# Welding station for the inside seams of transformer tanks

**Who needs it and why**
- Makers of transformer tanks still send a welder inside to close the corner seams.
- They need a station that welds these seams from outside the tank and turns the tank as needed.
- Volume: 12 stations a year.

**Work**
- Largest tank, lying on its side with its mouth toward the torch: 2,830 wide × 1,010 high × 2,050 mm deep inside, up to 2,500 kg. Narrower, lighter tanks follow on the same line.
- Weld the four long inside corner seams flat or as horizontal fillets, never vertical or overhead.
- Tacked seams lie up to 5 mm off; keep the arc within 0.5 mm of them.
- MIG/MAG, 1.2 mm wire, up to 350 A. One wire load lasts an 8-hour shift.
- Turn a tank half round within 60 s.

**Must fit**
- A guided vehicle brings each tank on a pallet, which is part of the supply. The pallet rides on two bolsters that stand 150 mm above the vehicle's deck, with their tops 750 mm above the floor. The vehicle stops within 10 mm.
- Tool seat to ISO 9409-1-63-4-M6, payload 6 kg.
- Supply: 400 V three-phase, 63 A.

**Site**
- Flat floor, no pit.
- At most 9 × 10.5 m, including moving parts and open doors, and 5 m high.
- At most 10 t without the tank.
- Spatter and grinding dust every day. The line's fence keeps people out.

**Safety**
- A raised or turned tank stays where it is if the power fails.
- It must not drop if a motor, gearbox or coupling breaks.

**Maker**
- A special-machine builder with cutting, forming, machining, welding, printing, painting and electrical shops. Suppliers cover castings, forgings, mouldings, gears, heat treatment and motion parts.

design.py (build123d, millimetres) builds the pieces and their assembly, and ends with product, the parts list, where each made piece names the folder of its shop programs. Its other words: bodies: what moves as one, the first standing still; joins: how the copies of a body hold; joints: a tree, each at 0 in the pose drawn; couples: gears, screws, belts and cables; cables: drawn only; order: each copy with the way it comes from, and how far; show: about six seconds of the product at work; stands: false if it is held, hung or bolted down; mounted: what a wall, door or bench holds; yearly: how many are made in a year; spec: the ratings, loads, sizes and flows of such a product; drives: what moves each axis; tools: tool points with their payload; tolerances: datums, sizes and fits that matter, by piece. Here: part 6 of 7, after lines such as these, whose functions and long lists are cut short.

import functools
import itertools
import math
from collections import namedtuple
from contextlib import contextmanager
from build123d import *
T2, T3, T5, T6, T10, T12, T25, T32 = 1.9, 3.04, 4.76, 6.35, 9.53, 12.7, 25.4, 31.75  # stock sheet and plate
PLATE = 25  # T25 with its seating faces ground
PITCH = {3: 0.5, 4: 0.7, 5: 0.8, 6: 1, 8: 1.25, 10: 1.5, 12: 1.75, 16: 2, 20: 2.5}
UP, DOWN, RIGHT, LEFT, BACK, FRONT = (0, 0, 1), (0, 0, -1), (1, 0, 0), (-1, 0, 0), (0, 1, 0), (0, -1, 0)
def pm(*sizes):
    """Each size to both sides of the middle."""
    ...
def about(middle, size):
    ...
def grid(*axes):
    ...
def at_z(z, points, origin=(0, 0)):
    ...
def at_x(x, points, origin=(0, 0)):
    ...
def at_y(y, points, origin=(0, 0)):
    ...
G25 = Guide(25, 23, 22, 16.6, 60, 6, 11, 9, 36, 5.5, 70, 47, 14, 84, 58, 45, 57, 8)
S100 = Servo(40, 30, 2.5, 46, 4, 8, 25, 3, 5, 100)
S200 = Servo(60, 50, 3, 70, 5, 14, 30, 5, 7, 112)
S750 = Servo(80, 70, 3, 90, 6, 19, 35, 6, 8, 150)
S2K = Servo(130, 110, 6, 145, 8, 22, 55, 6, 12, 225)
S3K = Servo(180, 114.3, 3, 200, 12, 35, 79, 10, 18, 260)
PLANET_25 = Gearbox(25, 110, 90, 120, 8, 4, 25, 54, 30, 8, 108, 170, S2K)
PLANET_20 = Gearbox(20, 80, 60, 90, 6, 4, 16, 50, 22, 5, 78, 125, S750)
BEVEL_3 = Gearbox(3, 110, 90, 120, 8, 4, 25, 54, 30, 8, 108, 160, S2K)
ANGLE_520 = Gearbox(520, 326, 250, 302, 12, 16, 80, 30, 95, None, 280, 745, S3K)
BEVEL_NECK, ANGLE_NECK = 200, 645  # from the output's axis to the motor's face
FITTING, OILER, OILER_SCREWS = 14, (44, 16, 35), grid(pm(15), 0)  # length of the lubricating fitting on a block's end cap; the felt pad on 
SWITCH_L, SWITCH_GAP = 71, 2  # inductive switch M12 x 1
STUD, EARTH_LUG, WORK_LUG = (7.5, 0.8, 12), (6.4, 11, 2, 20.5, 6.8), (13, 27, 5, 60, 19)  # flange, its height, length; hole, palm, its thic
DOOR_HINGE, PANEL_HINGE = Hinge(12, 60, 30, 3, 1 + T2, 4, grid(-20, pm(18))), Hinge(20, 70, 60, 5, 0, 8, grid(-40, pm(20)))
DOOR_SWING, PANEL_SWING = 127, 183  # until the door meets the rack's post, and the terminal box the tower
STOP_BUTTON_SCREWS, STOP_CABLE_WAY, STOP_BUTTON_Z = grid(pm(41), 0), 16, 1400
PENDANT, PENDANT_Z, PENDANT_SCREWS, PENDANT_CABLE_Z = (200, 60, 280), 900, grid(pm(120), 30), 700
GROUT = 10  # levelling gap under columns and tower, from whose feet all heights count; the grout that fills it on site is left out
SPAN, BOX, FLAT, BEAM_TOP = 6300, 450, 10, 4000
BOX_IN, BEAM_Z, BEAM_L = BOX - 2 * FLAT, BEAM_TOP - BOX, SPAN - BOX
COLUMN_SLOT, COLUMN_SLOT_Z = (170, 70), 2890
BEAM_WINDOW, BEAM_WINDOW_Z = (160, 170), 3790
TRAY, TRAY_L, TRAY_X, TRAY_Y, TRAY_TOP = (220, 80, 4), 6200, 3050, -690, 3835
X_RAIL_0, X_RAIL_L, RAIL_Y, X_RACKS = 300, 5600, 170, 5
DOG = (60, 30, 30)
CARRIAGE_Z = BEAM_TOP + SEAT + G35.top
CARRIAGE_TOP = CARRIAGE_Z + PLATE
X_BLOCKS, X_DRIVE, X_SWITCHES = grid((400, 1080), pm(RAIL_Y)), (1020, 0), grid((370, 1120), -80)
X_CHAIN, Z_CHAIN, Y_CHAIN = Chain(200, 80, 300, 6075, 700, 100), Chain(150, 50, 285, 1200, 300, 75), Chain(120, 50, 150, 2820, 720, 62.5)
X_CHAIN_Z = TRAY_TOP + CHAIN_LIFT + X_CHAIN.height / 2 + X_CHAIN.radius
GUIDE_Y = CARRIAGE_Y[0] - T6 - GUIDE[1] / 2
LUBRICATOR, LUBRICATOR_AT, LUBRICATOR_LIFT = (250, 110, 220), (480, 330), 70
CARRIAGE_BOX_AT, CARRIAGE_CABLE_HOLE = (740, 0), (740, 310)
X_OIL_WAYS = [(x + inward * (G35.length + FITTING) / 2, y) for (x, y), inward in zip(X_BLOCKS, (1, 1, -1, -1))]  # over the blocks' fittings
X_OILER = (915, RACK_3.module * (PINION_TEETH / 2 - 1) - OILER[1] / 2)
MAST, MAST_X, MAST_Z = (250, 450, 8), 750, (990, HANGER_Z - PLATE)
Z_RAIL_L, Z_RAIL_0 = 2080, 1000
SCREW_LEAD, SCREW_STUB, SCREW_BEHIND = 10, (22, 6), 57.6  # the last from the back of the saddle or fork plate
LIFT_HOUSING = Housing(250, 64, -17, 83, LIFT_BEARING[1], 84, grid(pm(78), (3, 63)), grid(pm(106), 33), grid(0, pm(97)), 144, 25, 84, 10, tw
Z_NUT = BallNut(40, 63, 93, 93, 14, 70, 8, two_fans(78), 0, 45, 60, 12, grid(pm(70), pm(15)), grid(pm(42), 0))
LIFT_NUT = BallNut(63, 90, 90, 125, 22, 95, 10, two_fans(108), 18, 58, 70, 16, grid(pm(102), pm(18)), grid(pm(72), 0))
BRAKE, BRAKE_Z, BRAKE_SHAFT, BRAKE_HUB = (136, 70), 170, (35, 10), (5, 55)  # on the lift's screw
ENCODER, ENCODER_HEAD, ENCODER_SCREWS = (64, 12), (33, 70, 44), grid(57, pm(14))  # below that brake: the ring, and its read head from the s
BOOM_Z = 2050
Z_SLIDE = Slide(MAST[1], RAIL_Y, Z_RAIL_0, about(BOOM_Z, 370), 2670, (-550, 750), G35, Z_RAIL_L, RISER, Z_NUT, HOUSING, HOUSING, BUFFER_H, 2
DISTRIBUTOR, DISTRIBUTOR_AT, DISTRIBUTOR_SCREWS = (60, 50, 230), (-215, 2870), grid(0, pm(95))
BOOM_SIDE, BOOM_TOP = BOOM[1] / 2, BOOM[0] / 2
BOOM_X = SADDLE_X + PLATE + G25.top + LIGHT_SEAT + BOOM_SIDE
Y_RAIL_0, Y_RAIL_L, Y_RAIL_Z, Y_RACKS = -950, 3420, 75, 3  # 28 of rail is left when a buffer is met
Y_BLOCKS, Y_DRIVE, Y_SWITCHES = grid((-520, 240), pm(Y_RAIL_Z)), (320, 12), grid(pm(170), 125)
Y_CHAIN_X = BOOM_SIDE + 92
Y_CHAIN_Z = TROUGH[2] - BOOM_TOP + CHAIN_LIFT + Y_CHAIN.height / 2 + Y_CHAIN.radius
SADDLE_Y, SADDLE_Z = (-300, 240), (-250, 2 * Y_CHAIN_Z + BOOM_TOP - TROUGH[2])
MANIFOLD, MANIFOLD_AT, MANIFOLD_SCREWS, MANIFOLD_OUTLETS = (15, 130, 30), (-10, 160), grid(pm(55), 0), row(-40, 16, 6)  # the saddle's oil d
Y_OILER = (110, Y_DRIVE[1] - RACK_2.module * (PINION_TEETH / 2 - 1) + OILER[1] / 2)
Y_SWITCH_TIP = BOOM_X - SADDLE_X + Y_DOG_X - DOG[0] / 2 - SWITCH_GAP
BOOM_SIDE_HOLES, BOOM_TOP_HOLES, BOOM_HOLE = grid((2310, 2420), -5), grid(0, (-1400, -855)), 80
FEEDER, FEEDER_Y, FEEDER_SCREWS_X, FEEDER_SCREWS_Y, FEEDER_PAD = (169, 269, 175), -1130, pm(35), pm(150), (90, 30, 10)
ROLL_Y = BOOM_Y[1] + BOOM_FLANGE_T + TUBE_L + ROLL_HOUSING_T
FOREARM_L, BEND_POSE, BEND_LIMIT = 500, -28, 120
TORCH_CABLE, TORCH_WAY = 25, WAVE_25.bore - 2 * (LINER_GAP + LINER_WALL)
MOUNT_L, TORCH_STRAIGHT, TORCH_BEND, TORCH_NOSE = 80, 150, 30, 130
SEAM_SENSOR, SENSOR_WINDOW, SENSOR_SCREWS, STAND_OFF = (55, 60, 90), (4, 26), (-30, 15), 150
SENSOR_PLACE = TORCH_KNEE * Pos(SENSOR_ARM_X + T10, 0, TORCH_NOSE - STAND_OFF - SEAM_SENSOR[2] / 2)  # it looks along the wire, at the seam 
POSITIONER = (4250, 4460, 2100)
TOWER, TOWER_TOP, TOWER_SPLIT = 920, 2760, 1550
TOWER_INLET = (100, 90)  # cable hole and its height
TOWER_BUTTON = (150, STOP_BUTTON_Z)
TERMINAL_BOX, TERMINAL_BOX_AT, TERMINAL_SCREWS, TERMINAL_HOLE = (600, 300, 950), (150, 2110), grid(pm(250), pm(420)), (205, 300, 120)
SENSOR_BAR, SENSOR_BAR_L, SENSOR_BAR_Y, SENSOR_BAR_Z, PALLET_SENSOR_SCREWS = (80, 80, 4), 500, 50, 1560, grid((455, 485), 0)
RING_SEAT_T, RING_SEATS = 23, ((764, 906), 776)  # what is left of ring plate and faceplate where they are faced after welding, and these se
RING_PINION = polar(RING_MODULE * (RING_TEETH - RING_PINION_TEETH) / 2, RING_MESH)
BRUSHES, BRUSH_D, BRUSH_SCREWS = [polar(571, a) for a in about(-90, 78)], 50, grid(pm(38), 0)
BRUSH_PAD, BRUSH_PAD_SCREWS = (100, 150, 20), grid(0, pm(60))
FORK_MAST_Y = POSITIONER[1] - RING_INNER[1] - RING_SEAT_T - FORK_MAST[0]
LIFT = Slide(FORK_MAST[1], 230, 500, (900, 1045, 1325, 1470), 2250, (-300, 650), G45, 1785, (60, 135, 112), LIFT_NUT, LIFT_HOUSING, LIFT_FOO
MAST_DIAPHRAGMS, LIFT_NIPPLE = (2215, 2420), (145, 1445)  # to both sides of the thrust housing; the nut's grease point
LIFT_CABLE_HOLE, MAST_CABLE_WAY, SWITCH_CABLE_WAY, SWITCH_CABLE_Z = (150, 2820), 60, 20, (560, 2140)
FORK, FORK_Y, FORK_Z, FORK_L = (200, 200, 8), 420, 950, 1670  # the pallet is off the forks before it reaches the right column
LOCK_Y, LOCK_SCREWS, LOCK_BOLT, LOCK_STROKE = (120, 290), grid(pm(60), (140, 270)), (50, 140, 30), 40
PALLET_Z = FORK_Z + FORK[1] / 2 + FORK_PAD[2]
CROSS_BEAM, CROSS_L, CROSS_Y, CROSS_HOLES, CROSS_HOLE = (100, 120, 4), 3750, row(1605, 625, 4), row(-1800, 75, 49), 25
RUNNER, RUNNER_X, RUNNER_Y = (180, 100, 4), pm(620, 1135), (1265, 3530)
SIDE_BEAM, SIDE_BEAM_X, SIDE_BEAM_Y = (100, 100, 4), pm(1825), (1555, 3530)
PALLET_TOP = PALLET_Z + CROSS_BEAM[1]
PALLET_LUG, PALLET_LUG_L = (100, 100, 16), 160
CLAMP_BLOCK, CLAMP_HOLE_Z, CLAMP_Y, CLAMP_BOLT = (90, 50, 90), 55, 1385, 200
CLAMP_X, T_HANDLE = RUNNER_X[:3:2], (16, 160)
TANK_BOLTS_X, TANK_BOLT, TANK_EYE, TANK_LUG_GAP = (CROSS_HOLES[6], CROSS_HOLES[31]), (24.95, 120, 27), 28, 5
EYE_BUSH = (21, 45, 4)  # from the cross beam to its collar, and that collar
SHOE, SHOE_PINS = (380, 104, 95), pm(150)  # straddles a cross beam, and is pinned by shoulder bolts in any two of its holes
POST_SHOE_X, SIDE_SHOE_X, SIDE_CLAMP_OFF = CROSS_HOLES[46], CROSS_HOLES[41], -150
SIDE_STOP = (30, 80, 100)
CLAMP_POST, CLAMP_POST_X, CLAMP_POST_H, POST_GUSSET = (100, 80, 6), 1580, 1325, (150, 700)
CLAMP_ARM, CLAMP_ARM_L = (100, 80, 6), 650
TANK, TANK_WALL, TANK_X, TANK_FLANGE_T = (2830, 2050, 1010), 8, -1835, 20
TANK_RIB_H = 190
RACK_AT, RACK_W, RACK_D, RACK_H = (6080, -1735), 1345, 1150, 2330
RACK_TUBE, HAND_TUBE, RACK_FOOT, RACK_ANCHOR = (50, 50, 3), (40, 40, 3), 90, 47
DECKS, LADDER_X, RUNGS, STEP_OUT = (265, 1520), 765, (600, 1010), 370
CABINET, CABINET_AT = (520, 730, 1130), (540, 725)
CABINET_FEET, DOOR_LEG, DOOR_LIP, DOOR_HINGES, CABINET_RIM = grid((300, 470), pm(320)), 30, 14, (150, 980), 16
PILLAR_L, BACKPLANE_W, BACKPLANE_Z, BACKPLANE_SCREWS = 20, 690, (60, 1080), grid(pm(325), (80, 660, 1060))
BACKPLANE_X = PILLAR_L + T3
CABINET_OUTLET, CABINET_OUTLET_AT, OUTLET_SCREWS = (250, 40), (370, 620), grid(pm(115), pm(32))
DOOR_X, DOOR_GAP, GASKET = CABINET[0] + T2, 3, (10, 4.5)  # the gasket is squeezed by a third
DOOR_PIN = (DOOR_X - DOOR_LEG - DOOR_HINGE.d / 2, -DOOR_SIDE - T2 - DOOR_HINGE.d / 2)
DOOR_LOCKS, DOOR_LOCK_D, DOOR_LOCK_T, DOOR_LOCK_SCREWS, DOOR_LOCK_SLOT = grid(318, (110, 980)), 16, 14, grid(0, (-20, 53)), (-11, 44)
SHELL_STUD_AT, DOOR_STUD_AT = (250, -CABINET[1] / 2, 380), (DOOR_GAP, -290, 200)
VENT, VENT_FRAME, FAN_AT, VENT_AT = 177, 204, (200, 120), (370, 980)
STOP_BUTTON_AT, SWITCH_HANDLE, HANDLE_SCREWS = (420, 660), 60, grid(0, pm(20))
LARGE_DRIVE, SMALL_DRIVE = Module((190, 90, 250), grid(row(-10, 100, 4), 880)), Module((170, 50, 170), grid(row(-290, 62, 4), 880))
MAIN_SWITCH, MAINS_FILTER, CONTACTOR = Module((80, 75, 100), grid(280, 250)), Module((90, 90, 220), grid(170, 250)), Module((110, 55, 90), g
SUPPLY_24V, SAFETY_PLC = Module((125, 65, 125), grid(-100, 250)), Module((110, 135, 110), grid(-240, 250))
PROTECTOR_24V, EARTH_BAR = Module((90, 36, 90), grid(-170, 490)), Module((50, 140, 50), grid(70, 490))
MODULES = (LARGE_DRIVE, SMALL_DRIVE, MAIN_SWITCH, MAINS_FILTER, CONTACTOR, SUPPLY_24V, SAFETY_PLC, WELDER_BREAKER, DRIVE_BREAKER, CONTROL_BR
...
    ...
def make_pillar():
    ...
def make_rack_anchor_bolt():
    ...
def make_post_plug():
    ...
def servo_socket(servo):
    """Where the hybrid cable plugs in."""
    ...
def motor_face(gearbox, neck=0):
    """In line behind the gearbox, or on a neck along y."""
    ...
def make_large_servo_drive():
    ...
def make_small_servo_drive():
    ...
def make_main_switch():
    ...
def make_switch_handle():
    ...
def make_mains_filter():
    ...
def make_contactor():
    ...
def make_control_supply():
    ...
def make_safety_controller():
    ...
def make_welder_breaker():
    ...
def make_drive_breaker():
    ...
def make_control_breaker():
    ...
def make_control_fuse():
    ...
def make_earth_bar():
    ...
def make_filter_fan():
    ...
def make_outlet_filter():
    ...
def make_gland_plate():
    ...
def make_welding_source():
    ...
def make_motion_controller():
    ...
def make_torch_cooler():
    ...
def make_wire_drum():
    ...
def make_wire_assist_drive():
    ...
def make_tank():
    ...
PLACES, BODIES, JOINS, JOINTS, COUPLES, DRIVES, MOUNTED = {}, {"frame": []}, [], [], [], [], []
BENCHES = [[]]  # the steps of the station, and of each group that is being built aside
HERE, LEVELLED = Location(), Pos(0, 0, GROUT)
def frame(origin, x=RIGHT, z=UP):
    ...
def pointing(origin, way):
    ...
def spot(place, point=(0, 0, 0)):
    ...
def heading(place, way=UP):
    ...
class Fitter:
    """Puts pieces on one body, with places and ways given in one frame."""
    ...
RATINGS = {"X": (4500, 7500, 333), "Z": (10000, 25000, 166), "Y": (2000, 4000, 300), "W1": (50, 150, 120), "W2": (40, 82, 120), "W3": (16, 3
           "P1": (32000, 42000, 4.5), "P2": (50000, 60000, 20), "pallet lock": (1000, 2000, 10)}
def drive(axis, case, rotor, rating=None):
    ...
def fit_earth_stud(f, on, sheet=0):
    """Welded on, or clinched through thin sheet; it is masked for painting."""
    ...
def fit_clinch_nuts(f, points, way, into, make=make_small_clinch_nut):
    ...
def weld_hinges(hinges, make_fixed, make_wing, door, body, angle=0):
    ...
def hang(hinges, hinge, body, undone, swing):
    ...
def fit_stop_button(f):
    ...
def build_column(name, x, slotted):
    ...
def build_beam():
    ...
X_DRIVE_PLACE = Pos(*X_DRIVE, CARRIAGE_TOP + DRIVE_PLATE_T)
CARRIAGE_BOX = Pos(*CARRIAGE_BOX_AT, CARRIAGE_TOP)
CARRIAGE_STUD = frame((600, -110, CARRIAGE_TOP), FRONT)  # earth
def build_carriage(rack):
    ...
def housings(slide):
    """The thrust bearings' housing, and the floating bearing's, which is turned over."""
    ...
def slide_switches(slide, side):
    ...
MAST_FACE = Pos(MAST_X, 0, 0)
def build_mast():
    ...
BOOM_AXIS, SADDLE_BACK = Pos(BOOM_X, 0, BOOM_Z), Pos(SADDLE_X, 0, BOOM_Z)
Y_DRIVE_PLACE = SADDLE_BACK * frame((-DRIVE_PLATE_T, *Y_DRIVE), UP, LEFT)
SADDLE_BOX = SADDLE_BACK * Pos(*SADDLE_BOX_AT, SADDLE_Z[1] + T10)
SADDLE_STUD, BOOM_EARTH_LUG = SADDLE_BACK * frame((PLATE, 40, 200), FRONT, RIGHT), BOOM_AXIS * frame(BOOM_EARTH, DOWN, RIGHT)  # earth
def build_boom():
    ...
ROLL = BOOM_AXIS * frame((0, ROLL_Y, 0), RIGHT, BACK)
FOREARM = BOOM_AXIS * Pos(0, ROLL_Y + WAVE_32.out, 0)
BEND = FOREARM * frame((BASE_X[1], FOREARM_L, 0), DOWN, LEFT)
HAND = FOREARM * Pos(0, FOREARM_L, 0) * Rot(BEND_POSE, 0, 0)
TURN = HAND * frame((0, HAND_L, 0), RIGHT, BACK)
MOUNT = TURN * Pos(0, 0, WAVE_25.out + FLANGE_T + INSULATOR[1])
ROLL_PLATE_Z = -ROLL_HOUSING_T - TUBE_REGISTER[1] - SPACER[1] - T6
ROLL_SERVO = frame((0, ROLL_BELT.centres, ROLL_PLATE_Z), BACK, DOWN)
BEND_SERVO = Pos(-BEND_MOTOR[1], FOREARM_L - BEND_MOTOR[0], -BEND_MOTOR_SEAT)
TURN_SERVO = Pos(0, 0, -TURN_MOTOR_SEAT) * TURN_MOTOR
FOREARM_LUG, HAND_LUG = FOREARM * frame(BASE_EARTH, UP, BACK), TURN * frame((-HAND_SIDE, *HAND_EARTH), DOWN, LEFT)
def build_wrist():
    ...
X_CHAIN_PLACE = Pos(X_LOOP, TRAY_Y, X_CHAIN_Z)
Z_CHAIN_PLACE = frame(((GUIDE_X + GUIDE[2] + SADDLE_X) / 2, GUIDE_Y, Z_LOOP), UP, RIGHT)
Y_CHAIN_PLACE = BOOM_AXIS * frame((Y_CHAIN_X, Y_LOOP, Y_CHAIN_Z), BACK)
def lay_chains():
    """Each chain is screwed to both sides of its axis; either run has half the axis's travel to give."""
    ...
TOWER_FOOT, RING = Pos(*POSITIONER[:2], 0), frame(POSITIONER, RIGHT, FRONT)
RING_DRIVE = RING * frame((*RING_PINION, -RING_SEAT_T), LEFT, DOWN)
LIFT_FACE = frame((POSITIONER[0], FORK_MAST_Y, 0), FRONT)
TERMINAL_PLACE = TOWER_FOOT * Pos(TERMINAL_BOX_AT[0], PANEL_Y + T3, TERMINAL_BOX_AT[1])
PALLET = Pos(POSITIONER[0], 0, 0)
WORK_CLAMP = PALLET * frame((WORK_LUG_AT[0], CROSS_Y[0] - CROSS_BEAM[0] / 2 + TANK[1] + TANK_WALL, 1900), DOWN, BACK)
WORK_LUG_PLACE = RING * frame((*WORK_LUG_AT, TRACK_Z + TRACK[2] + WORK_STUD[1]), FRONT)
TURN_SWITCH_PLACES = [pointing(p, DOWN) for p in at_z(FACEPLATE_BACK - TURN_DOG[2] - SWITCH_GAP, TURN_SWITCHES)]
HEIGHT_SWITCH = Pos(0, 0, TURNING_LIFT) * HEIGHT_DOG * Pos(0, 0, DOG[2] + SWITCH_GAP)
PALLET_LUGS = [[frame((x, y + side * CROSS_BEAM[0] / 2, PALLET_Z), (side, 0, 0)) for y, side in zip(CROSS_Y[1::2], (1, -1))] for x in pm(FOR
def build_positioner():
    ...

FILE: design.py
def load_pallet():
    f = Fitter("forks", PALLET)
    mouth, arm_z = CROSS_Y[0] - CROSS_BEAM[0] / 2, PALLET_TOP + T6 + CLAMP_POST_H + CLAMP_ARM[1] / 2
    arm_x, blocks = CLAMP_POST_X + CLAMP_POST[0] / 2 - CLAMP_ARM_L, []
    lugs = [f.at(place) for pair in PALLET_LUGS for place in pair]
    with f.group("pallet", UP, 100):
        beams = f.many(make_cross_beam, grid(0, CROSS_Y, PALLET_Z + CROSS_BEAM[1] / 2))
        for make, cap, section, xs, y in ((make_runner, make_runner_cap, RUNNER, RUNNER_X, RUNNER_Y[0]), (make_side_beam, make_side_beam_cap, SIDE_BEAM, SIDE_BEAM_X, SIDE_BEAM_Y[0])):
            for x in xs:
                runner = f.put(make, (x, y, PALLET_Z - section[0] / 2), DOWN, weld=beams)
                f.put(cap, (x, y - T5, PALLET_Z - section[0] / 2), FRONT, weld=[runner])
                if x in CLAMP_X:
                    blocks.append(f.put(make_clamp_block, (x, CLAMP_Y, PALLET_Z), weld=[runner]))
        for y, beam in zip(CROSS_Y, beams):
            for side in (-1, 1):
                f.put(make_cross_beam_cap, frame((side * CROSS_L / 2, y, PALLET_Z + CROSS_BEAM[1] / 2), (side, 0, 0)), (side, 0, 0), weld=[beam])
            if y != CROSS_Y[0]:
                f.put(make_side_stop, (TANK_X - SIDE_STOP[0] / 2, y, PALLET_TOP), weld=[beam])
        for lug, beam in zip(lugs, beams[1::2] * 2):
            lug.put(make_pallet_lug, HERE, BACK, weld=[beam])
    for number, lug in enumerate(lugs, 1):
        name = f"pallet lock {number}"
        drive(name, *lug.unit([(make_pallet_lock, HERE, "forks"), (make_pallet_lock_wedge, HERE, name)], travel=200), RATINGS["pallet lock"])
        lug.screws(12, 30, at_z(15, LOCK_SCREWS))
        lug.joint(name, name, "slide", BACK, (0, LOCK_Y[0], PALLET_LUG[2] + LOCK_BOLT[2] / 2), range=[0, LOCK_STROKE])
    # The tank is set against the side stops and clamped at the tacking bay, with the pallet on stands.
    f.put(make_tank, (TANK_X, mouth, PALLET_TOP), [(0, 0, 100), (0, -1000, 0)])
    # Four bushes, in holes of the rim and the haulage lugs, carry the tank on its side and upside down. Their nuts draw them tight
    # to the shoulders of fitted bolts, and put no squeeze on the cross beams' walls.
    for y, out in ((CROSS_Y[0], FRONT), (CROSS_Y[-1], BACK)):
        faces = [pointing((x, y, PALLET_Z + CROSS_BEAM[1] / 2), out) * Pos(0, 0, CROSS_BEAM[0] / 2) for x in TANK_BOLTS_X]
        for face, side in zip(faces, (-1, 1)):
            f.put(make_tank_bolt, face * pointing((0, 0, -CROSS_BEAM[0]), DOWN), [tuple(Vector(out) * -170), (side * CROSS_L / 2, 0, 0)])
        collar = EYE_BUSH[0] + EYE_BUSH[2]
        for make, along in ((make_eye_bush, 0), (make_large_washer, collar), (make_large_nut, collar + 3)):
            f.many(make, [face * Pos(0, 0, along) for face in faces], out, 50)
    with f.group("clamp post", [(0, 0, 120), (1000, 0, 0)]):
        shoes = [f.put(make_clamp_shoe, (POST_SHOE_X, CROSS_Y[2], PALLET_TOP))]
        post = f.put(make_clamp_post, (CLAMP_POST_X, CROSS_Y[2], PALLET_TOP + T6), weld=shoes)
        f.put(make_post_gusset, (CLAMP_POST_X + CLAMP_POST[0] / 2, CROSS_Y[2], PALLET_TOP + T6), RIGHT, 300, weld=[post, *shoes])
        arm = f.put(make_clamp_arm, (arm_x, CROSS_Y[2], arm_z), weld=[post])
        cap = f.put(make_clamp_arm_cap, (arm_x - T5, CROSS_Y[2], arm_z), LEFT, weld=[arm])
        blocks.append(f.put(make_clamp_block, frame((arm_x - T5, CROSS_Y[2], arm_z), BACK, LEFT), LEFT, weld=[cap]))
    for name, y in zip(("front shoe", "rear shoe"), CROSS_Y[1::2]):
        with f.group(name):
            shoes.append(f.put(make_clamp_shoe, (SIDE_SHOE_X, y, PALLET_TOP)))
            blocks.append(f.put(make_clamp_block, frame((SIDE_SHOE_X + SIDE_CLAMP_OFF, y, PALLET_TOP + T6), BACK), weld=shoes[-1:]))
    pins = [pointing((x + along, y + SHOE[1] / 2 + T6, PALLET_Z + CROSS_BEAM[1] / 2), BACK) for x, y in [(POST_SHOE_X, CROSS_Y[2]), *grid(SIDE_SHOE_X, CROSS_Y[1::2])] for along in SHOE_PINS]
    f.many(make_tank_bolt, pins, BACK, 160)
    for make, along in ((make_large_washer, 0), (make_large_nut, 3)):
        f.many(make, [pin * pointing((0, 0, -TANK_BOLT[1] - along), DOWN) for pin in pins], FRONT, 50)
    tips = [((x, mouth - TANK_FLANGE_T, PALLET_Z + CLAMP_HOLE_Z), FRONT) for x in CLAMP_X]
    tips.append(((arm_x - T5 - CLAMP_HOLE_Z, CROSS_Y[2], PALLET_TOP + TANK[2] + 2 * TANK_WALL + TANK_RIB_H), UP))
    tips += [((TANK_X + TANK[0] + 2 * TANK_WALL, y, PALLET_TOP + T6 + CLAMP_HOLE_Z), RIGHT) for y in CROSS_Y[1::2]]
    for name, holder, (tip, way) in zip(("left clamp", "right clamp", "top clamp", "front side clamp", "rear side clamp"), blocks, tips):
        head = Vector(tip) + Vector(way) * CLAMP_BOLT
        screw, = f.on(name).many(make_clamping_screw, [head], travel=CLAMP_BOLT + 30) if way == UP else f.on(name).screws(20, CLAMP_BOLT, [head], way, "Bolt")
        f.joint(name, name, "screw", way, tip, pitch=PITCH[20], range=[0, 360 * CLAMP_BOLT / PITCH[20]], comes_out=True, holds_by=[screw, holder])
    # The work lead takes the welding current from the tank to the slip track. Track and brushes are insulated, so no bearing lies beside that path.
    Fitter("forks", WORK_CLAMP).put(make_work_clamp, magnet=["Tank-1"])
    lug = Fitter("fork mast", WORK_LUG_PLACE)
    lug.put(make_work_lug)
    lug.screws(12, 20, [(0, 0, WORK_LUG[2])])


RACK_FRAME = Pos(*RACK_AT, 0)
CABINET_PLACE = RACK_FRAME * Pos(*CABINET_AT, DECKS[0] + 2 * T3)
WELDER_PLACE, COOLER_PLACE = RACK_FRAME * Pos(*WELDER_AT, DECKS[1] + T5), RACK_FRAME * Pos(*COOLER_AT, DECKS[0] + T3)
# Earth studs, each with x along its lead
SHELL_STUD, DOOR_STUD = CABINET_PLACE * frame(SHELL_STUD_AT, UP, BACK), CABINET_PLACE * Pos(DOOR_X, 0, 0) * frame(DOOR_STUD_AT, UP, LEFT)
RACK_STUD, COLUMN_STUD = RACK_FRAME * frame((1100, RACK_D + SIDE / 2, DECKS[0] - SIDE / 2), UP, BACK), frame((SPAN, -BOX / 2, 400), UP, FRONT)
TOWER_STUD = TOWER_FOOT * frame((T10 - TOWER / 2, 728, 1700), UP, RIGHT)


def build_cabinet():
    f, side = Fitter("frame", CABINET_PLACE), CABINET[1] / 2
    units = (make_large_servo_drive, make_small_servo_drive, make_main_switch, make_mains_filter, make_contactor, make_control_supply, make_safety_controller,
             make_welder_breaker, make_drive_breaker, make_control_breaker, make_control_fuse, make_earth_bar)
    with f.group("cabinet", RIGHT, 1000):
        shell = f.put(make_cabinet_shell)
        fit_clinch_nuts(f, front_nut_holes(), BACK, shell)
        fit_clinch_nuts(f, at_y(side, OUTLET_SCREWS, CABINET_OUTLET_AT), FRONT, shell)
        fit_earth_stud(Fitter("frame", SHELL_STUD), shell, T2)
        floor = f.put(make_cabinet_floor, (0, 0, -T3), DOWN, weld=[shell])
        roof = f.put(make_cabinet_roof, (0, 0, CABINET[2]), weld=[shell])
        f.put(make_cabinet_rim, (CABINET[0], 0, 0), RIGHT, weld=[shell, floor, roof])
        f.many(make_pillar, [pointing(p, RIGHT) for p in at_x(0, BACKPLANE_SCREWS)], RIGHT, 600)
        f.screws(6, 10, at_x(-T2, BACKPLANE_SCREWS), LEFT)
        with f.group("backplane", RIGHT, 600):
            plate = f.put(make_backplane)
            fit_clinch_nuts(f, module_holes(BACKPLANE_X - T3, *MODULES), LEFT, plate)
            for make, module in zip(units, MODULES):
                f.many(make, at_x(BACKPLANE_X, module.places), RIGHT, 600)
                f.screws(4, 10, module_holes(BACKPLANE_X + 4, module), RIGHT)
        f.screws(6, 12, at_x(BACKPLANE_X, BACKPLANE_SCREWS), RIGHT)
        for make, at in ((make_filter_fan, FAN_AT), (make_outlet_filter, VENT_AT)):
            f.put(make, frame(at_y(side + T2, [at])[0], RIGHT, BACK), BACK, snap=[shell])
        f.put(make_gland_plate, at_y(side + T2, [CABINET_OUTLET_AT])[0], BACK)
        f.screws(4, 16, at_y(side + T2 + 12, OUTLET_SCREWS, CABINET_OUTLET_AT), BACK)
        fit_stop_button(f.at(frame(at_y(-side - T2, [STOP_BUTTON_AT])[0], RIGHT, FRONT)))
    f.screws(6, 12, at_z(0, CABINET_FEET))
    door, hinges, undone = f.on("cabinet door").at(frame((DOOR_X + DOOR_GAP, 0, 0), BACK, RIGHT)), [f.at(Pos(*DOOR_PIN, z)) for z in DOOR_HINGES], {}
    with f.group("cabinet door", RIGHT, 400):
        sheet = f.on(door.body).put(make_cabinet_door, (DOOR_X, 0, 0))
        weld_hinges(hinges, make_door_hinge, make_door_hinge_wing, sheet, door.body)
        fit_earth_stud(Fitter(door.body, DOOR_STUD), sheet, T2)
        door.put(make_switch_handle, (*MAIN_SWITCH.places[0], T2))
        door.screws(4, 10, at_z(0, HANDLE_SCREWS, MAIN_SWITCH.places[0]), DOWN)
        f.on(door.body).put(make_door_gasket, (DOOR_X + DOOR_GAP, 0, 0), LEFT, glue=[sheet])
        for at in DOOR_LOCKS:
            fit_clinch_nuts(door, at_z(0, DOOR_LOCK_SCREWS, at), DOWN, sheet)
    for name, at in zip(("lower door lock", "upper door lock"), DOOR_LOCKS):
        lock, undone[name] = door.at(Pos(*at)), 90
        parts = lock.unit([(make_door_lock, HERE, door.body), (make_door_lock_tongue, HERE, name)], travel=400)
        BENCHES[-1][-1]["turn"] = {"at": spot(lock.place), "axis": heading(lock.place), "angle": undone[name]}  # in through its slot, then a quarter turn
        lock.screws(4, 10, at_z(T2 + 4, DOOR_LOCK_SCREWS))
        lock.joint(name, name, range=[0, undone[name]], holds_by=parts)
    hang(hinges, DOOR_HINGE, door.body, undone, DOOR_SWING)


def build_rack():
    f, half = Fitter("frame", RACK_FRAME), SIDE / 2
    low, high, top = (z - half for z in (*DECKS, RACK_H))
    with f.group("rack"):
        posts = f.many(make_rack_post, grid((0, RACK_W), (0, RACK_D), T6 - GROUT))
        left, right, front, back, decks, links, handrails = posts[:2], posts[2:], [], [], [], [], []
        for (x, y), post in zip(grid((0, RACK_W), (0, RACK_D)), posts):
            MOUNTED.append(f.put(make_rack_foot, frame((x, y, -GROUT), LEFT if x else RIGHT), DOWN, weld=[post]))
        for z, make_deck in ((low, make_lower_deck), (high, make_upper_deck), (top, None)):
            rails = [f.put(make_rack_side_rail, (0, half, z), LEFT, weld=left), f.put(make_rack_side_rail, (RACK_W, half, z), RIGHT, weld=right),
                     f.put(make_rack_long_rail, (half, RACK_D, z), BACK, weld=posts[1::2])]
            back.append(rails[-1])
            if make_deck:
                front.append(f.put(make_rack_long_rail, (half, 0, z), FRONT, weld=posts[::2]))
                joist = f.put(make_rack_side_rail, (RACK_W / 2, half, z), weld=[front[-1], rails[-1]])
                decks.append(f.put(make_deck, (0, 0, z + half), travel=RACK_H, weld=[*rails, front[-1], joist]))
        fit_clinch_nuts(f, at_z(DECKS[0], CABINET_FEET, CABINET_AT), DOWN, decks[0], make_clinch_nut)
        fit_earth_stud(Fitter("frame", RACK_STUD), back[0])
        holder = f.at(Pos(CABLE_BRACKET_X, RISER_Y - RACK_AT[1], high))
        holder.put(make_cable_bracket, (0, 0, -T6), BACK, weld=back[1:2])
        holder.put(make_gland_plate, Rot(90, 0, 0))
        holder.screws(4, 16, at_z(12, OUTLET_SCREWS))
        ladder = f.put(make_ladder_post, (LADDER_X, 0, DECKS[0]), FRONT, weld=front)
        gate = f.put(make_gate_post, (LADDER_X, 0, DECKS[1]), FRONT, weld=front[1:])
        f.put(make_rack_front_rail, (half, 0, top), FRONT, weld=[left[0], gate])
        f.many(make_rung, grid(LADDER_X + half, 0, RUNGS), FRONT, weld=[ladder, right[0]])
        for x, holders in ((LADDER_X, (front[0], gate)), (RACK_W, (right[0], right[0]))):
            links.append(f.put(make_handrail_link, (x, HAND_TUBE[0] / 2 - STEP_OUT, low), FRONT, weld=holders[:1]))
            handrails.append(f.put(make_handrail, (x, -STEP_OUT, DECKS[0] - SIDE), FRONT, weld=[links[-1], holders[1]]))
        f.put(make_step_rail, (LADDER_X + HAND_TUBE[0] / 2, -STEP_OUT, low), FRONT, weld=handrails)
        f.put(make_step_tread, ((LADDER_X + RACK_W) / 2, -STEP_OUT / 2 - 3, low + HAND_TUBE[0] / 2), weld=links)
        for (x, y), post in zip([*grid((0, RACK_W), (0, RACK_D)), (LADDER_X, 0)], [*left, *right, gate]):
            f.put(make_post_plug, (x, y, RACK_H), press=[post])
    for y, side in ((0, -1), (RACK_D, 1)):
        MOUNTED.extend(f.many(make_rack_anchor_bolt, grid((RACK_ANCHOR, RACK_W - RACK_ANCHOR), y, -GROUT), [(0, 0, 60), (0, side * 80, 0), (2 * RACK_W, 0, 0)]))
    cooler, welder = Fitter("frame", COOLER_PLACE), Fitter("frame", WELDER_PLACE)
    welder.put(make_welding_source, travel=900)
    welder.screws(8, 16, at_z(-T5, WELDER_FEET), DOWN, then=[(0, 0, -100), (RACK_W, 0, 0)])
    build_cabinet()
    cooler.put(make_torch_cooler, HERE, LEFT, 700)
    cooler.screws(8, 16, at_z(-T3, COOLER_FEET), DOWN)
    welder.put(make_motion_controller, (0, 0, WELDER[2]), travel=300)
    welder.screws(8, 16, at_z(WELDER[2] + 3, CONTROLLER_FEET))
    f.put(make_wire_drum, (*DRUM_AT, DECKS[1] + T5), travel=900, rests=decks[1:])
    f.put(make_wire_assist_drive, (*DRUM_AT, DECKS[1] + T5 + DRUM[1]), travel=300)


build_column("left column", 0, slotted=False)
build_column("right column", SPAN, slotted=True)
build_carriage(build_beam())
build_mast()
build_boom()
build_wrist()
lay_chains()
build_positioner()
build_rack()
load_pallet()

# ================================================================ cables and hoses
CABLES = []


def via(body, *points, place=HERE):
    return [(body, Vector(spot(place, point))) for point in points]


def cable(d, *legs, finish="#8a8a8a plastic", free=(), bend=0):
    """Straight runs between corners, which are rounded to three diameters' radius or more; the cable bows freely round those in free."""
    corners = [corner for leg in legs for corner in leg]
    ways = [(b[1] - a[1]).normalized() for a, b in zip(corners, corners[1:])]
    through = [(*corners[0][:2], ways[0])]
    for (body, point, *radius), before, after in zip(corners[1:], ways, ways[1:]):
        reach = (radius[0] if radius else bend or 3.1 * d) * math.tan(math.radians(before.get_angle(after) / 2))
        if not any(point == other for _, other in free):
            through += [(body, point - before * reach, before), (body, point + after * reach, after)] if reach > 0.5 else [(body, point, after)]
    through.append((*corners[-1][:2], ways[-1]))
    CABLES.append({"d": d, "finish": finish, "through": [[body, [round(v, 2) for v in point], [round(v, 4) for v in way]] for body, point, way in through]})


def in_chain(chain, place, lane, own, other):
    """From the end of the first run to the end of the second."""
    r = chain.radius
    loop = [(*corner, r - 1) for corner in via(own, (-r, -lane, -r), (-r, -lane, r), place=place)]
    return via(own, (chain.first, -lane, -r), place=place) + loop + via(other, (chain.second, -lane, r), place=place)


def plugged(body, place, servo, stand_off):
    x, y, z = servo_socket(servo)
    return via(body, (x, y + stand_off, z), (x, y, z), place=place)


def terminal(body, box, number, stand_off):
    """Through a gland to the sensor board: number 0 to 3 for the switches, None for the trunk."""
    x, side = (0, -1) if number is None else (SENSOR_TERMINALS[number], 1)
    return via(body, (x, side * stand_off, GLAND_Z), (x, side * (TERMINAL_Y + 4), GLAND_Z), place=box)


def port(module, number=0, across=0, up=-25):
    y, z = module.places[number]
    return BACKPLANE_X + module.size[0], y + across, z + up


def jumper(d, a, b):
    out = max(a[0], b[0]) + 30 + 4 * d
    cable(d, via("frame", a, (out, *a[1:]), (out, *b[1:]), b, place=CABINET_PLACE), finish="black plastic")


OUTLET_X, _, OUTLET_Z = (CABINET_PLACE * Pos(CABINET_OUTLET_AT[0], 0, CABINET_OUTLET_AT[1])).position
FLOOR_LANE_Y, WELDER_BACK, WELDER_SOCKET_Z = -415, RACK_AT[1] + WELDER_AT[1] + WELDER[1] / 2, DECKS[1] + 300
UNDER_SHELF, UNDER_BRIDGE, ON_CARRIAGE = X_CHAIN_Z + X_CHAIN.radius, BOOM_Z + Y_CHAIN_Z + Y_CHAIN.radius, CARRIAGE_TOP + 8
Z_RUNS_X = about(Z_CHAIN_PLACE.position.X, 2 * Z_CHAIN.radius)


def from_cabinet(start, lane, out=RISER_Y, up=0):
    x, z = CABINET_OUTLET_AT
    return via("frame", start, (x + lane, *start[1:]), (x + lane, start[1], z + up), place=CABINET_PLACE) + via("frame", (OUTLET_X + lane, out, OUTLET_Z + up))


def to_lug(place, stand_off, lug=EARTH_LUG, body="frame"):
    *_, reach, barrel = lug
    return via(body, *grid((reach + stand_off, reach), 0, barrel / 2 + 1), place=place)


def earth_lead(*legs, free=()):
    cable(6, *legs, finish="#9ab82e plastic", free=free)


def oil_line(*legs):
    cable(4, *legs, finish="white plastic")


def from_welder(lane, out=RISER_Y):
    return via("frame", *grid(OUTLET_X + lane, (WELDER_BACK, out), WELDER_SOCKET_Z))


def to_carriage(lane):
    """Into the right column's slot, out of the beam's window and through the X chain."""
    x, y, window = SPAN - 12 + lane, TRAY_Y - lane, BEAM_WINDOW_Z + 55
    climb = via("frame", (OUTLET_X + lane, RISER_Y, 2050), (x, RISER_Y, 2400), (x, RISER_Y, COLUMN_SLOT_Z))
    return (climb + via("frame", (x, 0, COLUMN_SLOT_Z), (x, 0, window), (x, -300, window), (x, y, X_CHAIN_Z - X_CHAIN.radius))
            + in_chain(X_CHAIN, X_CHAIN_PLACE, lane, "frame", "carriage") + via("carriage", (640 + lane, y, UNDER_SHELF)))


def down_the_mast(lane):
    return via("carriage", *grid((640 + lane, Z_RUNS_X[0]), GUIDE_Y + lane, UNDER_SHELF)) + in_chain(Z_CHAIN, Z_CHAIN_PLACE, lane, "carriage", "saddle")


def to_saddle(lane):
    return to_carriage(lane) + down_the_mast(lane)


def under_bridge(lane):
    return via("saddle", *at_z(UNDER_BRIDGE, [(Z_RUNS_X[1], GUIDE_Y + lane), (965 - lane, -325)]))


def on_boom(*points):
    return via("boom", *points, place=BOOM_AXIS)


def along_the_boom(lane):
    return via("saddle", *grid((min(965 - lane, 975), BOOM_X + Y_CHAIN_X + lane), 80 + lane, UNDER_BRIDGE)) + in_chain(Y_CHAIN, Y_CHAIN_PLACE, lane, "boom", "saddle")[::-1]


def to_boom(lane):
    return to_saddle(lane) + under_bridge(lane) + along_the_boom(lane)


IN_TROUGH = Y_CHAIN_Z - Y_CHAIN.radius


def wire_torch():
    (hole, level), (_, feeder_in), (_, feeder_out) = BOOM_SIDE_HOLES[0], *BOOM_TOP_HOLES
    inlet, outlet = (FEEDER_Y - FEEDER[1] / 2, BOOM_TOP + 100), (FEEDER_Y + FEEDER[1] / 2, BOOM_TOP + 60)
    # To the feeder: the hose pack with current, gas and water, the cable of its motor and tachometer, and the signal lead.
    for d, lane, start, inside in ((22, -42, from_welder(-42), 18), (10, -25, from_welder(-25), -17), (6, -14, from_cabinet(port(SAFETY_PLC, across=-5), -14), -26)):
        x, turn, z = Y_CHAIN_X + lane, hole + lane + 30, level - 15
        cable(d, start, to_boom(lane), on_boom((x, 2090, IN_TROUGH), (x + 20, 2190, z), (x + 20, turn, z), (inside - 26 * (d > 20), turn, z), (inside, feeder_in, z), (inside, feeder_in, inlet[1]), (inside, *inlet)))
    # The wire runs on rollers in its conduit, with a friction of 0.02: 32 rad of bends multiply a drag by 1.9. The assist drive draws it
    # from the drum and pushes it up to the feeder, which has only the torch's cable to push it through.
    assist, x, slot, window = DECKS[1] + T5 + DRUM[1] + ASSIST[2], SPAN + 20, COLUMN_SLOT_Z + 20, BEAM_WINDOW_Z + 25
    x_lane, z_lane, y_lane = -65, 60, 44
    cable(WIRE_CONDUIT, via("frame", *grid(*DRUM_AT, (assist, slot)), place=RACK_FRAME),
          via("frame", (x, RISER_Y, slot), (x, 45, slot), (x, 45, window), (x, -300, window), (x, TRAY_Y - x_lane, X_CHAIN_Z - X_CHAIN.radius)),
          in_chain(X_CHAIN, X_CHAIN_PLACE, x_lane, "frame", "carriage"), via("carriage", (640 + z_lane, TRAY_Y - x_lane, UNDER_SHELF)), down_the_mast(z_lane),
          via("saddle", (Z_RUNS_X[1], GUIDE_Y + z_lane, UNDER_BRIDGE + 110), (950, 180, UNDER_BRIDGE + 110), (BOOM_X + Y_CHAIN_X + y_lane, 180, UNDER_BRIDGE)),
          in_chain(Y_CHAIN, Y_CHAIN_PLACE, y_lane, "boom", "saddle")[::-1],
          on_boom((Y_CHAIN_X + y_lane, hole, IN_TROUGH), (-42, hole, 78), (-3, feeder_in - 15, -80), (-3, feeder_in - 15, inlet[1]), (-3, *inlet)), bend=WIRE_BEND)
    cable(8, from_welder(-400, RISER_Y - 150), via("frame", (510, RISER_Y - 150 - RACK_AT[1], 2230), (420, DRUM_AT[1], 2230), *grid((420, DRUM_AT[0] + ASSIST[0] / 2), DRUM_AT[1], assist - 70), place=RACK_FRAME))
    pivot = via("hand", (0, 0, 0), place=HAND)
    slack = [(0, 500, 55), (42, 700, 55), *grid(42, (950, 1450), -92), (42, 1700, 55), (30, 2380, 55)]  # lies in the boom, and slides out through the roll liner as the hand bends
    cable(TORCH_CABLE, on_boom((0, *outlet), (0, feeder_out - 90, outlet[1]), (0, feeder_out + 75, 55), *slack, (0, 2560, 55), (0, 2700, 6.5)), via("forearm", (0, 15, 6.5), (0, 230, 6.5), place=FOREARM),
          pivot, via("hand", (0, 38, 0), place=HAND), via("torch", (0, 0, 12), place=MOUNT), free=pivot, finish="#c8c8c8 plastic", bend=WIRE_BEND)
    cable(4, via("torch", (0, -29, 35), (0, -55, 35), place=MOUNT), via("torch", *grid(25, 0, (-75, -SEAM_SENSOR[2] / 2)), place=MOUNT * Pos(0, 0, MOUNT_L) * SENSOR_PLACE))  # on to the seam sensor


def wire_gantry():
    wrist_hole, level = BOOM_SIDE_HOLES[1]
    cable(14, from_cabinet(port(LARGE_DRIVE, 0), 76), to_carriage(76), via("carriage", (716, -200, UNDER_SHELF), *at_z(ON_CARRIAGE, [(716, -200), (865, -200), (865, 185), (X_DRIVE[0], 185)])),
          plugged("carriage", X_DRIVE_PLACE * motor_face(PLANET_25), S2K, 94))
    cable(14, from_cabinet(port(LARGE_DRIVE, 1), 61), to_carriage(61), via("carriage", *at_y(-345, [(701, UNDER_SHELF), (820, BEAM_TOP), (820, 3380)])),
          plugged("carriage", MAST_FACE * housings(Z_SLIDE)[0] * Pos(0, 0, Z_SLIDE.drive_z) * motor_face(BEVEL_3, BEVEL_NECK), S2K, 119))
    cable(10, from_cabinet(port(SMALL_DRIVE, 3), 30), to_saddle(30), under_bridge(30), via("saddle", (935, -200, UNDER_BRIDGE), *grid(935, (-100, 446), UNDER_BRIDGE - 25)), plugged("saddle", Y_DRIVE_PLACE * motor_face(PLANET_20), S750, 70))
    cable(8, from_cabinet(port(SAFETY_PLC, across=-50), 49), to_carriage(49), via("carriage", (689, -130, UNDER_SHELF)), terminal("carriage", CARRIAGE_BOX, None, 130))
    cable(8, from_cabinet(port(SAFETY_PLC, across=-35), 40), to_saddle(40), via("saddle", (Z_RUNS_X[1], GUIDE_Y + 40, UNDER_BRIDGE + 60)), terminal("saddle", SADDLE_BOX, None, 200))
    cable(6, from_cabinet(port(SAFETY_PLC, across=-20), 86), to_carriage(86),  # lubricator
          via("carriage", (726, -165, UNDER_SHELF), (640, -165, ON_CARRIAGE), (640, 240, ON_CARRIAGE), (640, 240, 4250), (LUBRICATOR_AT[0] + LUBRICATOR[0] / 2, 240, 4250)))
    # To the wrist's servos, the last two through the hollow roll axis.
    pivot, socket = via("forearm", (-78, FOREARM_L, 0), place=FOREARM), ROLL_Y + ROLL_PLATE_Z - servo_socket(S200)[2]
    ends = (on_boom((25, 2570, level), (72, 2660, 10), (72, socket, 10)) + plugged("boom", ROLL * ROLL_SERVO, S200, 30),
            on_boom((5.5, 2700, -12)) + via("forearm", (5.5, 36, -12), place=FOREARM) + plugged("forearm", BEND * BEND_SERVO, S200, 22),
            on_boom((-5.5, 2700, -12)) + via("forearm", (-5.5, 15, -12), (-5.5, 230, -12), (-78, 350, 0), (-78, 400, 0), place=FOREARM) + pivot
            + via("hand", (-78, 80, 0), place=HAND) + plugged("hand", TURN * TURN_SERVO, S100, 50))
    for number, (lane, inside, end) in enumerate(zip((20, 10.5, 1), (25, 5.5, -5.5), ends)):
        x, turn = Y_CHAIN_X + lane, wrist_hole + lane - 5
        cable(9, from_cabinet(port(SMALL_DRIVE, number), lane), to_boom(lane), on_boom((x, 2310, IN_TROUGH), (x, 2370, level), (x, turn, level), (inside, turn, level)), end, free=pivot)
    # The earth lead is looped from link to link.
    lane = -7.5
    carriage = via("carriage", (640 + lane, -215, UNDER_SHELF)) + to_lug(CARRIAGE_STUD, 85, body="carriage")
    saddle, boom, forearm = to_lug(SADDLE_STUD, 50, body="saddle"), to_lug(BOOM_EARTH_LUG, 80, body="boom"), to_lug(FOREARM_LUG, 35, body="forearm")
    earth_lead(from_cabinet(port(EARTH_BAR, across=-40, up=0), lane), to_carriage(lane), carriage)
    earth_lead(carriage[::-1], down_the_mast(lane), under_bridge(lane), via("saddle", (965 - lane, -120, UNDER_BRIDGE)), saddle)
    earth_lead(saddle[::-1], via("saddle", (965 - lane, -30, UNDER_BRIDGE)), along_the_boom(lane), on_boom((Y_CHAIN_X + lane, 2180, IN_TROUGH)), boom)
    earth_lead(boom[::-1], on_boom((100, 2330, -50), (100, wrist_hole - 16, level - 12), (14, wrist_hole - 16, level - 12), (14, 2700, -6)), via("forearm", (14, 15, -6), (14, 245, -6), (62, 245, 5), place=FOREARM), forearm)
    pivot = via("forearm", (-62, FOREARM_L - 20, 25), place=FOREARM)
    earth_lead(forearm[::-1], via("forearm", (62, 245, 30), (-62, 330, 30), (-62, 400, 25), place=FOREARM), pivot, to_lug(HAND_LUG, 15, body="hand"), free=pivot)
    # Limit switches.
    for (x, y), number in zip(X_SWITCHES, (0, 3)):
        cable(4, via("carriage", (x, y, BEAM_TOP + DOG[2] + SWITCH_GAP + SWITCH_L), (x, y, ON_CARRIAGE + 25), (x, 105, ON_CARRIAGE + 25)), terminal("carriage", CARRIAGE_BOX, number, 105))
    for switch, number, lane in zip(slide_switches(Z_SLIDE, 1), (1, 2), pm(4)):
        x, y = CARRIAGE_CABLE_HOLE
        cable(4, via("carriage", (0, 0, SWITCH_L), (0, 0, SWITCH_L + 25), place=MAST_FACE * switch),
              via("carriage", (540 + lane, y, switch.position.Z), (540 + lane, 232, switch.position.Z + 100), (540 + lane, 232, 3250), (540 + lane, y, 3380), (x + lane, y, 3900), (x + lane, y, ON_CARRIAGE + 30)),
              terminal("carriage", CARRIAGE_BOX, number, 150))
    for (y, z), number, over in zip(Y_SWITCHES, (1, 0), ([(22, -108, 290), (22, 150, 290)], [])):
        gap = math.copysign(108, y)
        cable(4, via("saddle", (Y_SWITCH_TIP - SWITCH_L, y, z), (-28, y, z), (-28, gap, z), (-28, gap, 290), *over, place=SADDLE_BACK), terminal("saddle", SADDLE_BOX, number, 108 + 42 * number))
    def in_column(x, lane, up):
        z = COLUMN_SLOT_Z - 20
        return from_cabinet(port(SAFETY_PLC, across=x, up=12), lane, up=up) + via("frame", (OUTLET_X + lane, RISER_Y, 2050), (SPAN + x, RISER_Y + 20, 2450), (SPAN + x, RISER_Y + 20, z), (SPAN + x, 40, z))

    beam = BEAM_Z + BOX / 2
    cable(6, in_column(-20, 111, 4), via("frame", (SPAN - 20, 40, beam), (0, 40, beam), *grid(0, (40, BOX / 2), STOP_BUTTON_Z)))
    cable(6, in_column(0, 111, -4), via("frame", *grid(SPAN, (40, BOX / 2), STOP_BUTTON_Z)))
    cable(8, in_column(20, 119, 0), via("frame", (SPAN + 20, 40, PENDANT_Z), *grid(SPAN, (40, BOX / 2 + 40), PENDANT_CABLE_Z), (SPAN, BOX / 2 + 40, PENDANT_Z)))


def lay_oil_lines():
    """To the carriage's blocks and rack, by the mast's distributor to the Z rails, and by the saddle's to the Z nut and the boom's blocks and rack."""
    over = ON_CARRIAGE + 38
    outlets = [via("carriage", (x, 235, CARRIAGE_TOP + LUBRICATOR_LIFT), (x, 235, over)) for x in (440, 400, 560, 590, 575, 520, 480)]
    detours = ([], [], [(620, -150, over)], [], [(850, 130, over)])
    for outlet, detour, (x, y) in zip(outlets, detours, [*X_OIL_WAYS, X_OILER]):
        oil_line(outlet, via("carriage", *detour, (x, y, over), (x, y, CARRIAGE_Z - 3 * ((x, y) != X_OILER))))
    out, (middle, level), lane = PLATE + MANIFOLD[0] / 2, MANIFOLD_AT, 48
    oil_line(outlets[-2], via("carriage", (560, -245, over), (640 + lane, -245, over), (640 + lane, -245, UNDER_SHELF)), down_the_mast(lane), under_bridge(lane),
             via("saddle", (out + 8, -190, UNDER_BRIDGE - BOOM_Z), (out + 8, -140, level + 25), (out, -100, level), (out, middle - MANIFOLD[1] / 2, level), place=SADDLE_BACK))
    rear, front = Y_BLOCKS[0][0] + G25.length / 2 + FITTING, Y_BLOCKS[-1][0] - G25.length / 2 - FITTING
    ys, flange = [middle + y for y in MANIFOLD_OUTLETS], nut_level(Z_SLIDE) - BOOM_Z - (Z_NUT.height + Z_NUT.t) / 2
    runs = [grid(out, (ys[k], end), z) for k, end, z in ((0, rear, Y_RAIL_Z), (1, rear, -Y_RAIL_Z), (3, front, -Y_RAIL_Z), (5, front, Y_RAIL_Z))]
    runs.append([*grid((out, -6), ys[2], SADDLE_Z[0] - 6), (Z_NUT.flats / 2 - SCREW_BEHIND, ys[2], flange)])
    runs.append([*grid(out, (ys[4], Y_OILER[0]), 35), (out, Y_OILER[0], Y_OILER[1] + OILER[1] / 2 - 0.5)])
    for run in runs:
        oil_line(via("saddle", (out, run[0][1], level - MANIFOLD[2] / 2), *run, place=SADDLE_BACK))
    (y, z), flange = LIFT_NIPPLE, nut_level(LIFT) - (LIFT_NUT.height + LIFT_NUT.t) / 2  # grease, from the fork plate's nipple to the lift's nut
    oil_line(via("forks", *grid((LIFT.back, LIFT.screw_x + 25), y, z), *grid(LIFT.screw_x, (y, LIFT_NUT.flange / 2), flange), place=LIFT_FACE))
    x, top = MAST_X + DISTRIBUTOR_AT[0], DISTRIBUTOR_AT[1] + (DISTRIBUTOR[2] - 65) / 2
    oil_line(outlets[-1], via("carriage", (480, -235, ON_CARRIAGE + 15), (725, -235, ON_CARRIAGE + 15), (725, -305, ON_CARRIAGE + 15), (725, -305, 3350), (x - 15, -305, 3350), (x - 15, -262, 3050), (x - 15, -262, top)))
    for y, shift in zip(pm(RAIL_Y), (15, 0)):
        face, z, end = MAST_X + 5, 3300 - shift, Z_RAIL_0 + Z_RAIL_L
        oil_line(via("carriage", (x + shift, -262, top), (x + shift, -262, 3050), (x + shift, -292, z), (face, -292, z), (face, 0.9 * y, z), (face, 0.9 * y, end + 16), (face + 30, y, end + 16), (face + 30, y, end)))


def wire_positioner():
    def along_floor(lane, up=0):
        """From behind the rack, past the column's foot and under the tank, into the tower's back and up through its shelf."""
        shift, floor, inlet = -lane - 90, 8 - GROUT + up, T25 + TOWER_INLET[1] + up
        x, corners = POSITIONER[0] + shift, [(5800 - shift, FLOOR_LANE_Y + lane), (5800 - shift, 700 - shift / 3), (3600 - shift, 3750 - shift / 3), (3600 - shift, 5650 + shift)]
        return via("frame", *at_z(floor, [(OUTLET_X + lane, FLOOR_LANE_Y + lane), *corners, (x, 5650 + shift)]), (x, 5460, inlet), (x, 5000, inlet), (x, 5000, TOWER_SPLIT + 30))

    def to_rail(d, across, up, *legs, **more):
        """Up the corner at the hinges in a loose loop, which lets the panel swing, and through it to the terminal rail."""
        x, y, z = TERMINAL_HOLE[0] + across, -75 - up, TERMINAL_HOLE[1] + up
        bow = via("frame", (x, y, -220), place=TERMINAL_PLACE)
        cable(d, *legs, via("frame", *grid(x, (y - 260, y), -400), *grid(x - 260, y, (-400, -220)), (x - 180, y, -220), place=TERMINAL_PLACE), bow,
              via("tower panel", (x, y, 0), (x, y, z), (x, 75 + up, z), (x, 75 + up, 60), place=TERMINAL_PLACE), free=bow + more.pop("free", []), **more)

    def on_mast(*points):
        return via("fork mast", *points, place=LIFT_FACE)

    def through_ring(across, up):
        return on_mast((-125, across, POSITIONER[2] + up), (-270, across, POSITIONER[2] + up)) + via("frame", (across, up, -420), place=RING)

    def out_of_mast(side, z, aside=0):
        return on_mast(*grid(aside - 125, (side * 345, side * 200), z))

    to_rail(14, -20, -20, from_cabinet(port(LARGE_DRIVE, 2), -72, FLOOR_LANE_Y - 72), along_floor(-72))
    to_rail(10, -4, -20, from_cabinet(port(SAFETY_PLC, across=10), -59, FLOOR_LANE_Y - 59, -3.5), along_floor(-59))
    to_rail(6, 8, -20, from_cabinet(port(EARTH_BAR, across=-20, up=0), -58, FLOOR_LANE_Y - 58, 5.5), along_floor(-58, 9), finish="#9ab82e plastic")
    x, y = RING_PINION[0], TOWER - 25
    cable(14, from_cabinet(port(LARGE_DRIVE, 3), -88, FLOOR_LANE_Y - 88), along_floor(-88), via("frame", (60, y, 2300), (x, y, 2600), (x, y, TOWER_TOP + 40), (x, y + 93, TOWER_TOP + 140), place=TOWER_FOOT),
          plugged("frame", RING_DRIVE * motor_face(ANGLE_520, ANGLE_NECK), S3K, 92))
    (y, z), axis = LIFT_CABLE_HOLE, POSITIONER[2]
    to_rail(14, -20, 20, plugged("fork mast", LIFT_FACE * housings(LIFT)[0] * Pos(0, 0, LIFT.drive_z) * motor_face(PLANET_25), S2K, 59)[::-1],
            on_mast((LIFT.screw_x, y, z), (-125, y, z), (-125, y, axis)), through_ring(0, 0))
    brake = LIFT.shoulder + BRAKE_Z + BRAKE[1] / 2
    to_rail(6, -8, 20, on_mast(*grid(LIFT.screw_x, (BRAKE[0] / 2, y - 12), brake), (LIFT.screw_x, y - 12, z), (-125, y - 12, z), (-125, y - 12, axis + 12)), through_ring(0, 12))
    x, level = LIFT.screw_x + 56, LIFT.shoulder + LIFT_HOUSING.high + LIFT_HOUSING.cap_t + ENCODER[1] / 2  # the screw's encoder
    to_rail(5, 5, 20, on_mast((x, ENCODER_HEAD[2] / 2, level), (x, y, level), (x, y, z - 14), (-112, y, z - 14), (-112, y, axis - 12)), through_ring(0, -12))
    for switch, up, hole in zip(slide_switches(LIFT, -1), pm(5), SWITCH_CABLE_Z):
        x, y, z = (switch * Pos(0, 0, SWITCH_L)).position
        to_rail(4, up + 5, 20, on_mast((x, y, z), (x, y - 25, z), (-125, y - 25, hole), (-125, -200, hole)), through_ring(-14, up))
    (x, y, z), hole = (HEIGHT_SWITCH * Pos(0, 0, SWITCH_L)).position, SWITCH_CABLE_Z[1]
    to_rail(4, 16, 20, on_mast((x, y, z), (-121, y - 5, z)), out_of_mast(1, hole, 4), through_ring(14, 5))
    # The pallet locks hang on one lead, with a loop that has slack for the whole lift.
    low, side, rear, back = PALLET_Z - 12, PALLET_Z + 50, CROSS_Y[-1] - CROSS_BEAM[0] / 2 - sum(LOCK_Y) / 2, FORK_MAST_Y - LIFT.back - PLATE - 40
    loop = on_mast((-125, 345, 1100))
    to_rail(8, 25, 20, via("forks", *grid((FORK_Y + 45, FORK_Y + 125), rear, side), *grid(FORK_Y + 125, (rear, back - 200), low), (FORK_Y + 170, back, low), (FORK_Y + 170, back, 1480), (FORK_Y + 170, back + 90, 1480),
                           (FORK_Y + 170, back + 90, 1430), place=PALLET), loop, on_mast((-125, 345, 1560)), out_of_mast(1, hole, -3), through_ring(14, -5), free=loop)
    cable(8, via("forks", *[(way * x, y, z) for way in (1, -1) for x, y, z in [(FORK_Y - 45, rear, side), (FORK_Y - 125, rear, side), (FORK_Y - 125, rear, low), (FORK_Y - 125, back, low)][::way]], place=PALLET))
    for pair in PALLET_LUGS:
        near, far = (via("forks", (0, LOCK_Y[1], 50), (0, LOCK_Y[1] + 40, 50), (0, LOCK_Y[1] + 40, -14), place=PALLET * lug) for lug in pair)
        cable(8, far, near[::-1])
    for switch, across in zip(TURN_SWITCH_PLACES, (16, 22)):
        to_rail(4, across, -20, via("frame", (0, 0, SWITCH_L), (0, 0, 500), place=RING * switch), via("frame", (0, 560, 1850), place=TOWER_FOOT))
    to_rail(4, 28, -20, via("frame", *grid((TOWER / 2 + SENSOR_BAR_L + 5, 150), SENSOR_BAR_Y, SENSOR_BAR_Z), place=TOWER_FOOT))
    to_rail(6, 36, -20, via("frame", *grid((-TOWER / 2, -200), *TOWER_BUTTON), (-100, 400, TOWER_SPLIT - 80), (-100, 400, TOWER_SPLIT + 30), place=TOWER_FOOT))
    to_rail(6, 36, 20, to_lug(TOWER_STUD, 100)[::-1], finish="#9ab82e plastic")
    cable(18, via("forks", (50, 0, 45), (250, 0, 45), (250, 0, 380), (650, 0, 380), place=WORK_CLAMP), to_lug(WORK_LUG_PLACE, 790, WORK_LUG, "fork mast"))  # work lead, 95 mm2, slack for the whole lift
    for brush, lane in zip(BRUSHES, (-105, -122)):  # welding return, 2 x 50 mm2
        cable(15, from_welder(lane, FLOOR_LANE_Y + lane), along_floor(lane), via("frame", (*brush, -200), (*brush, -RING_SEAT_T - BRUSH_PAD[2] - 25), place=RING))
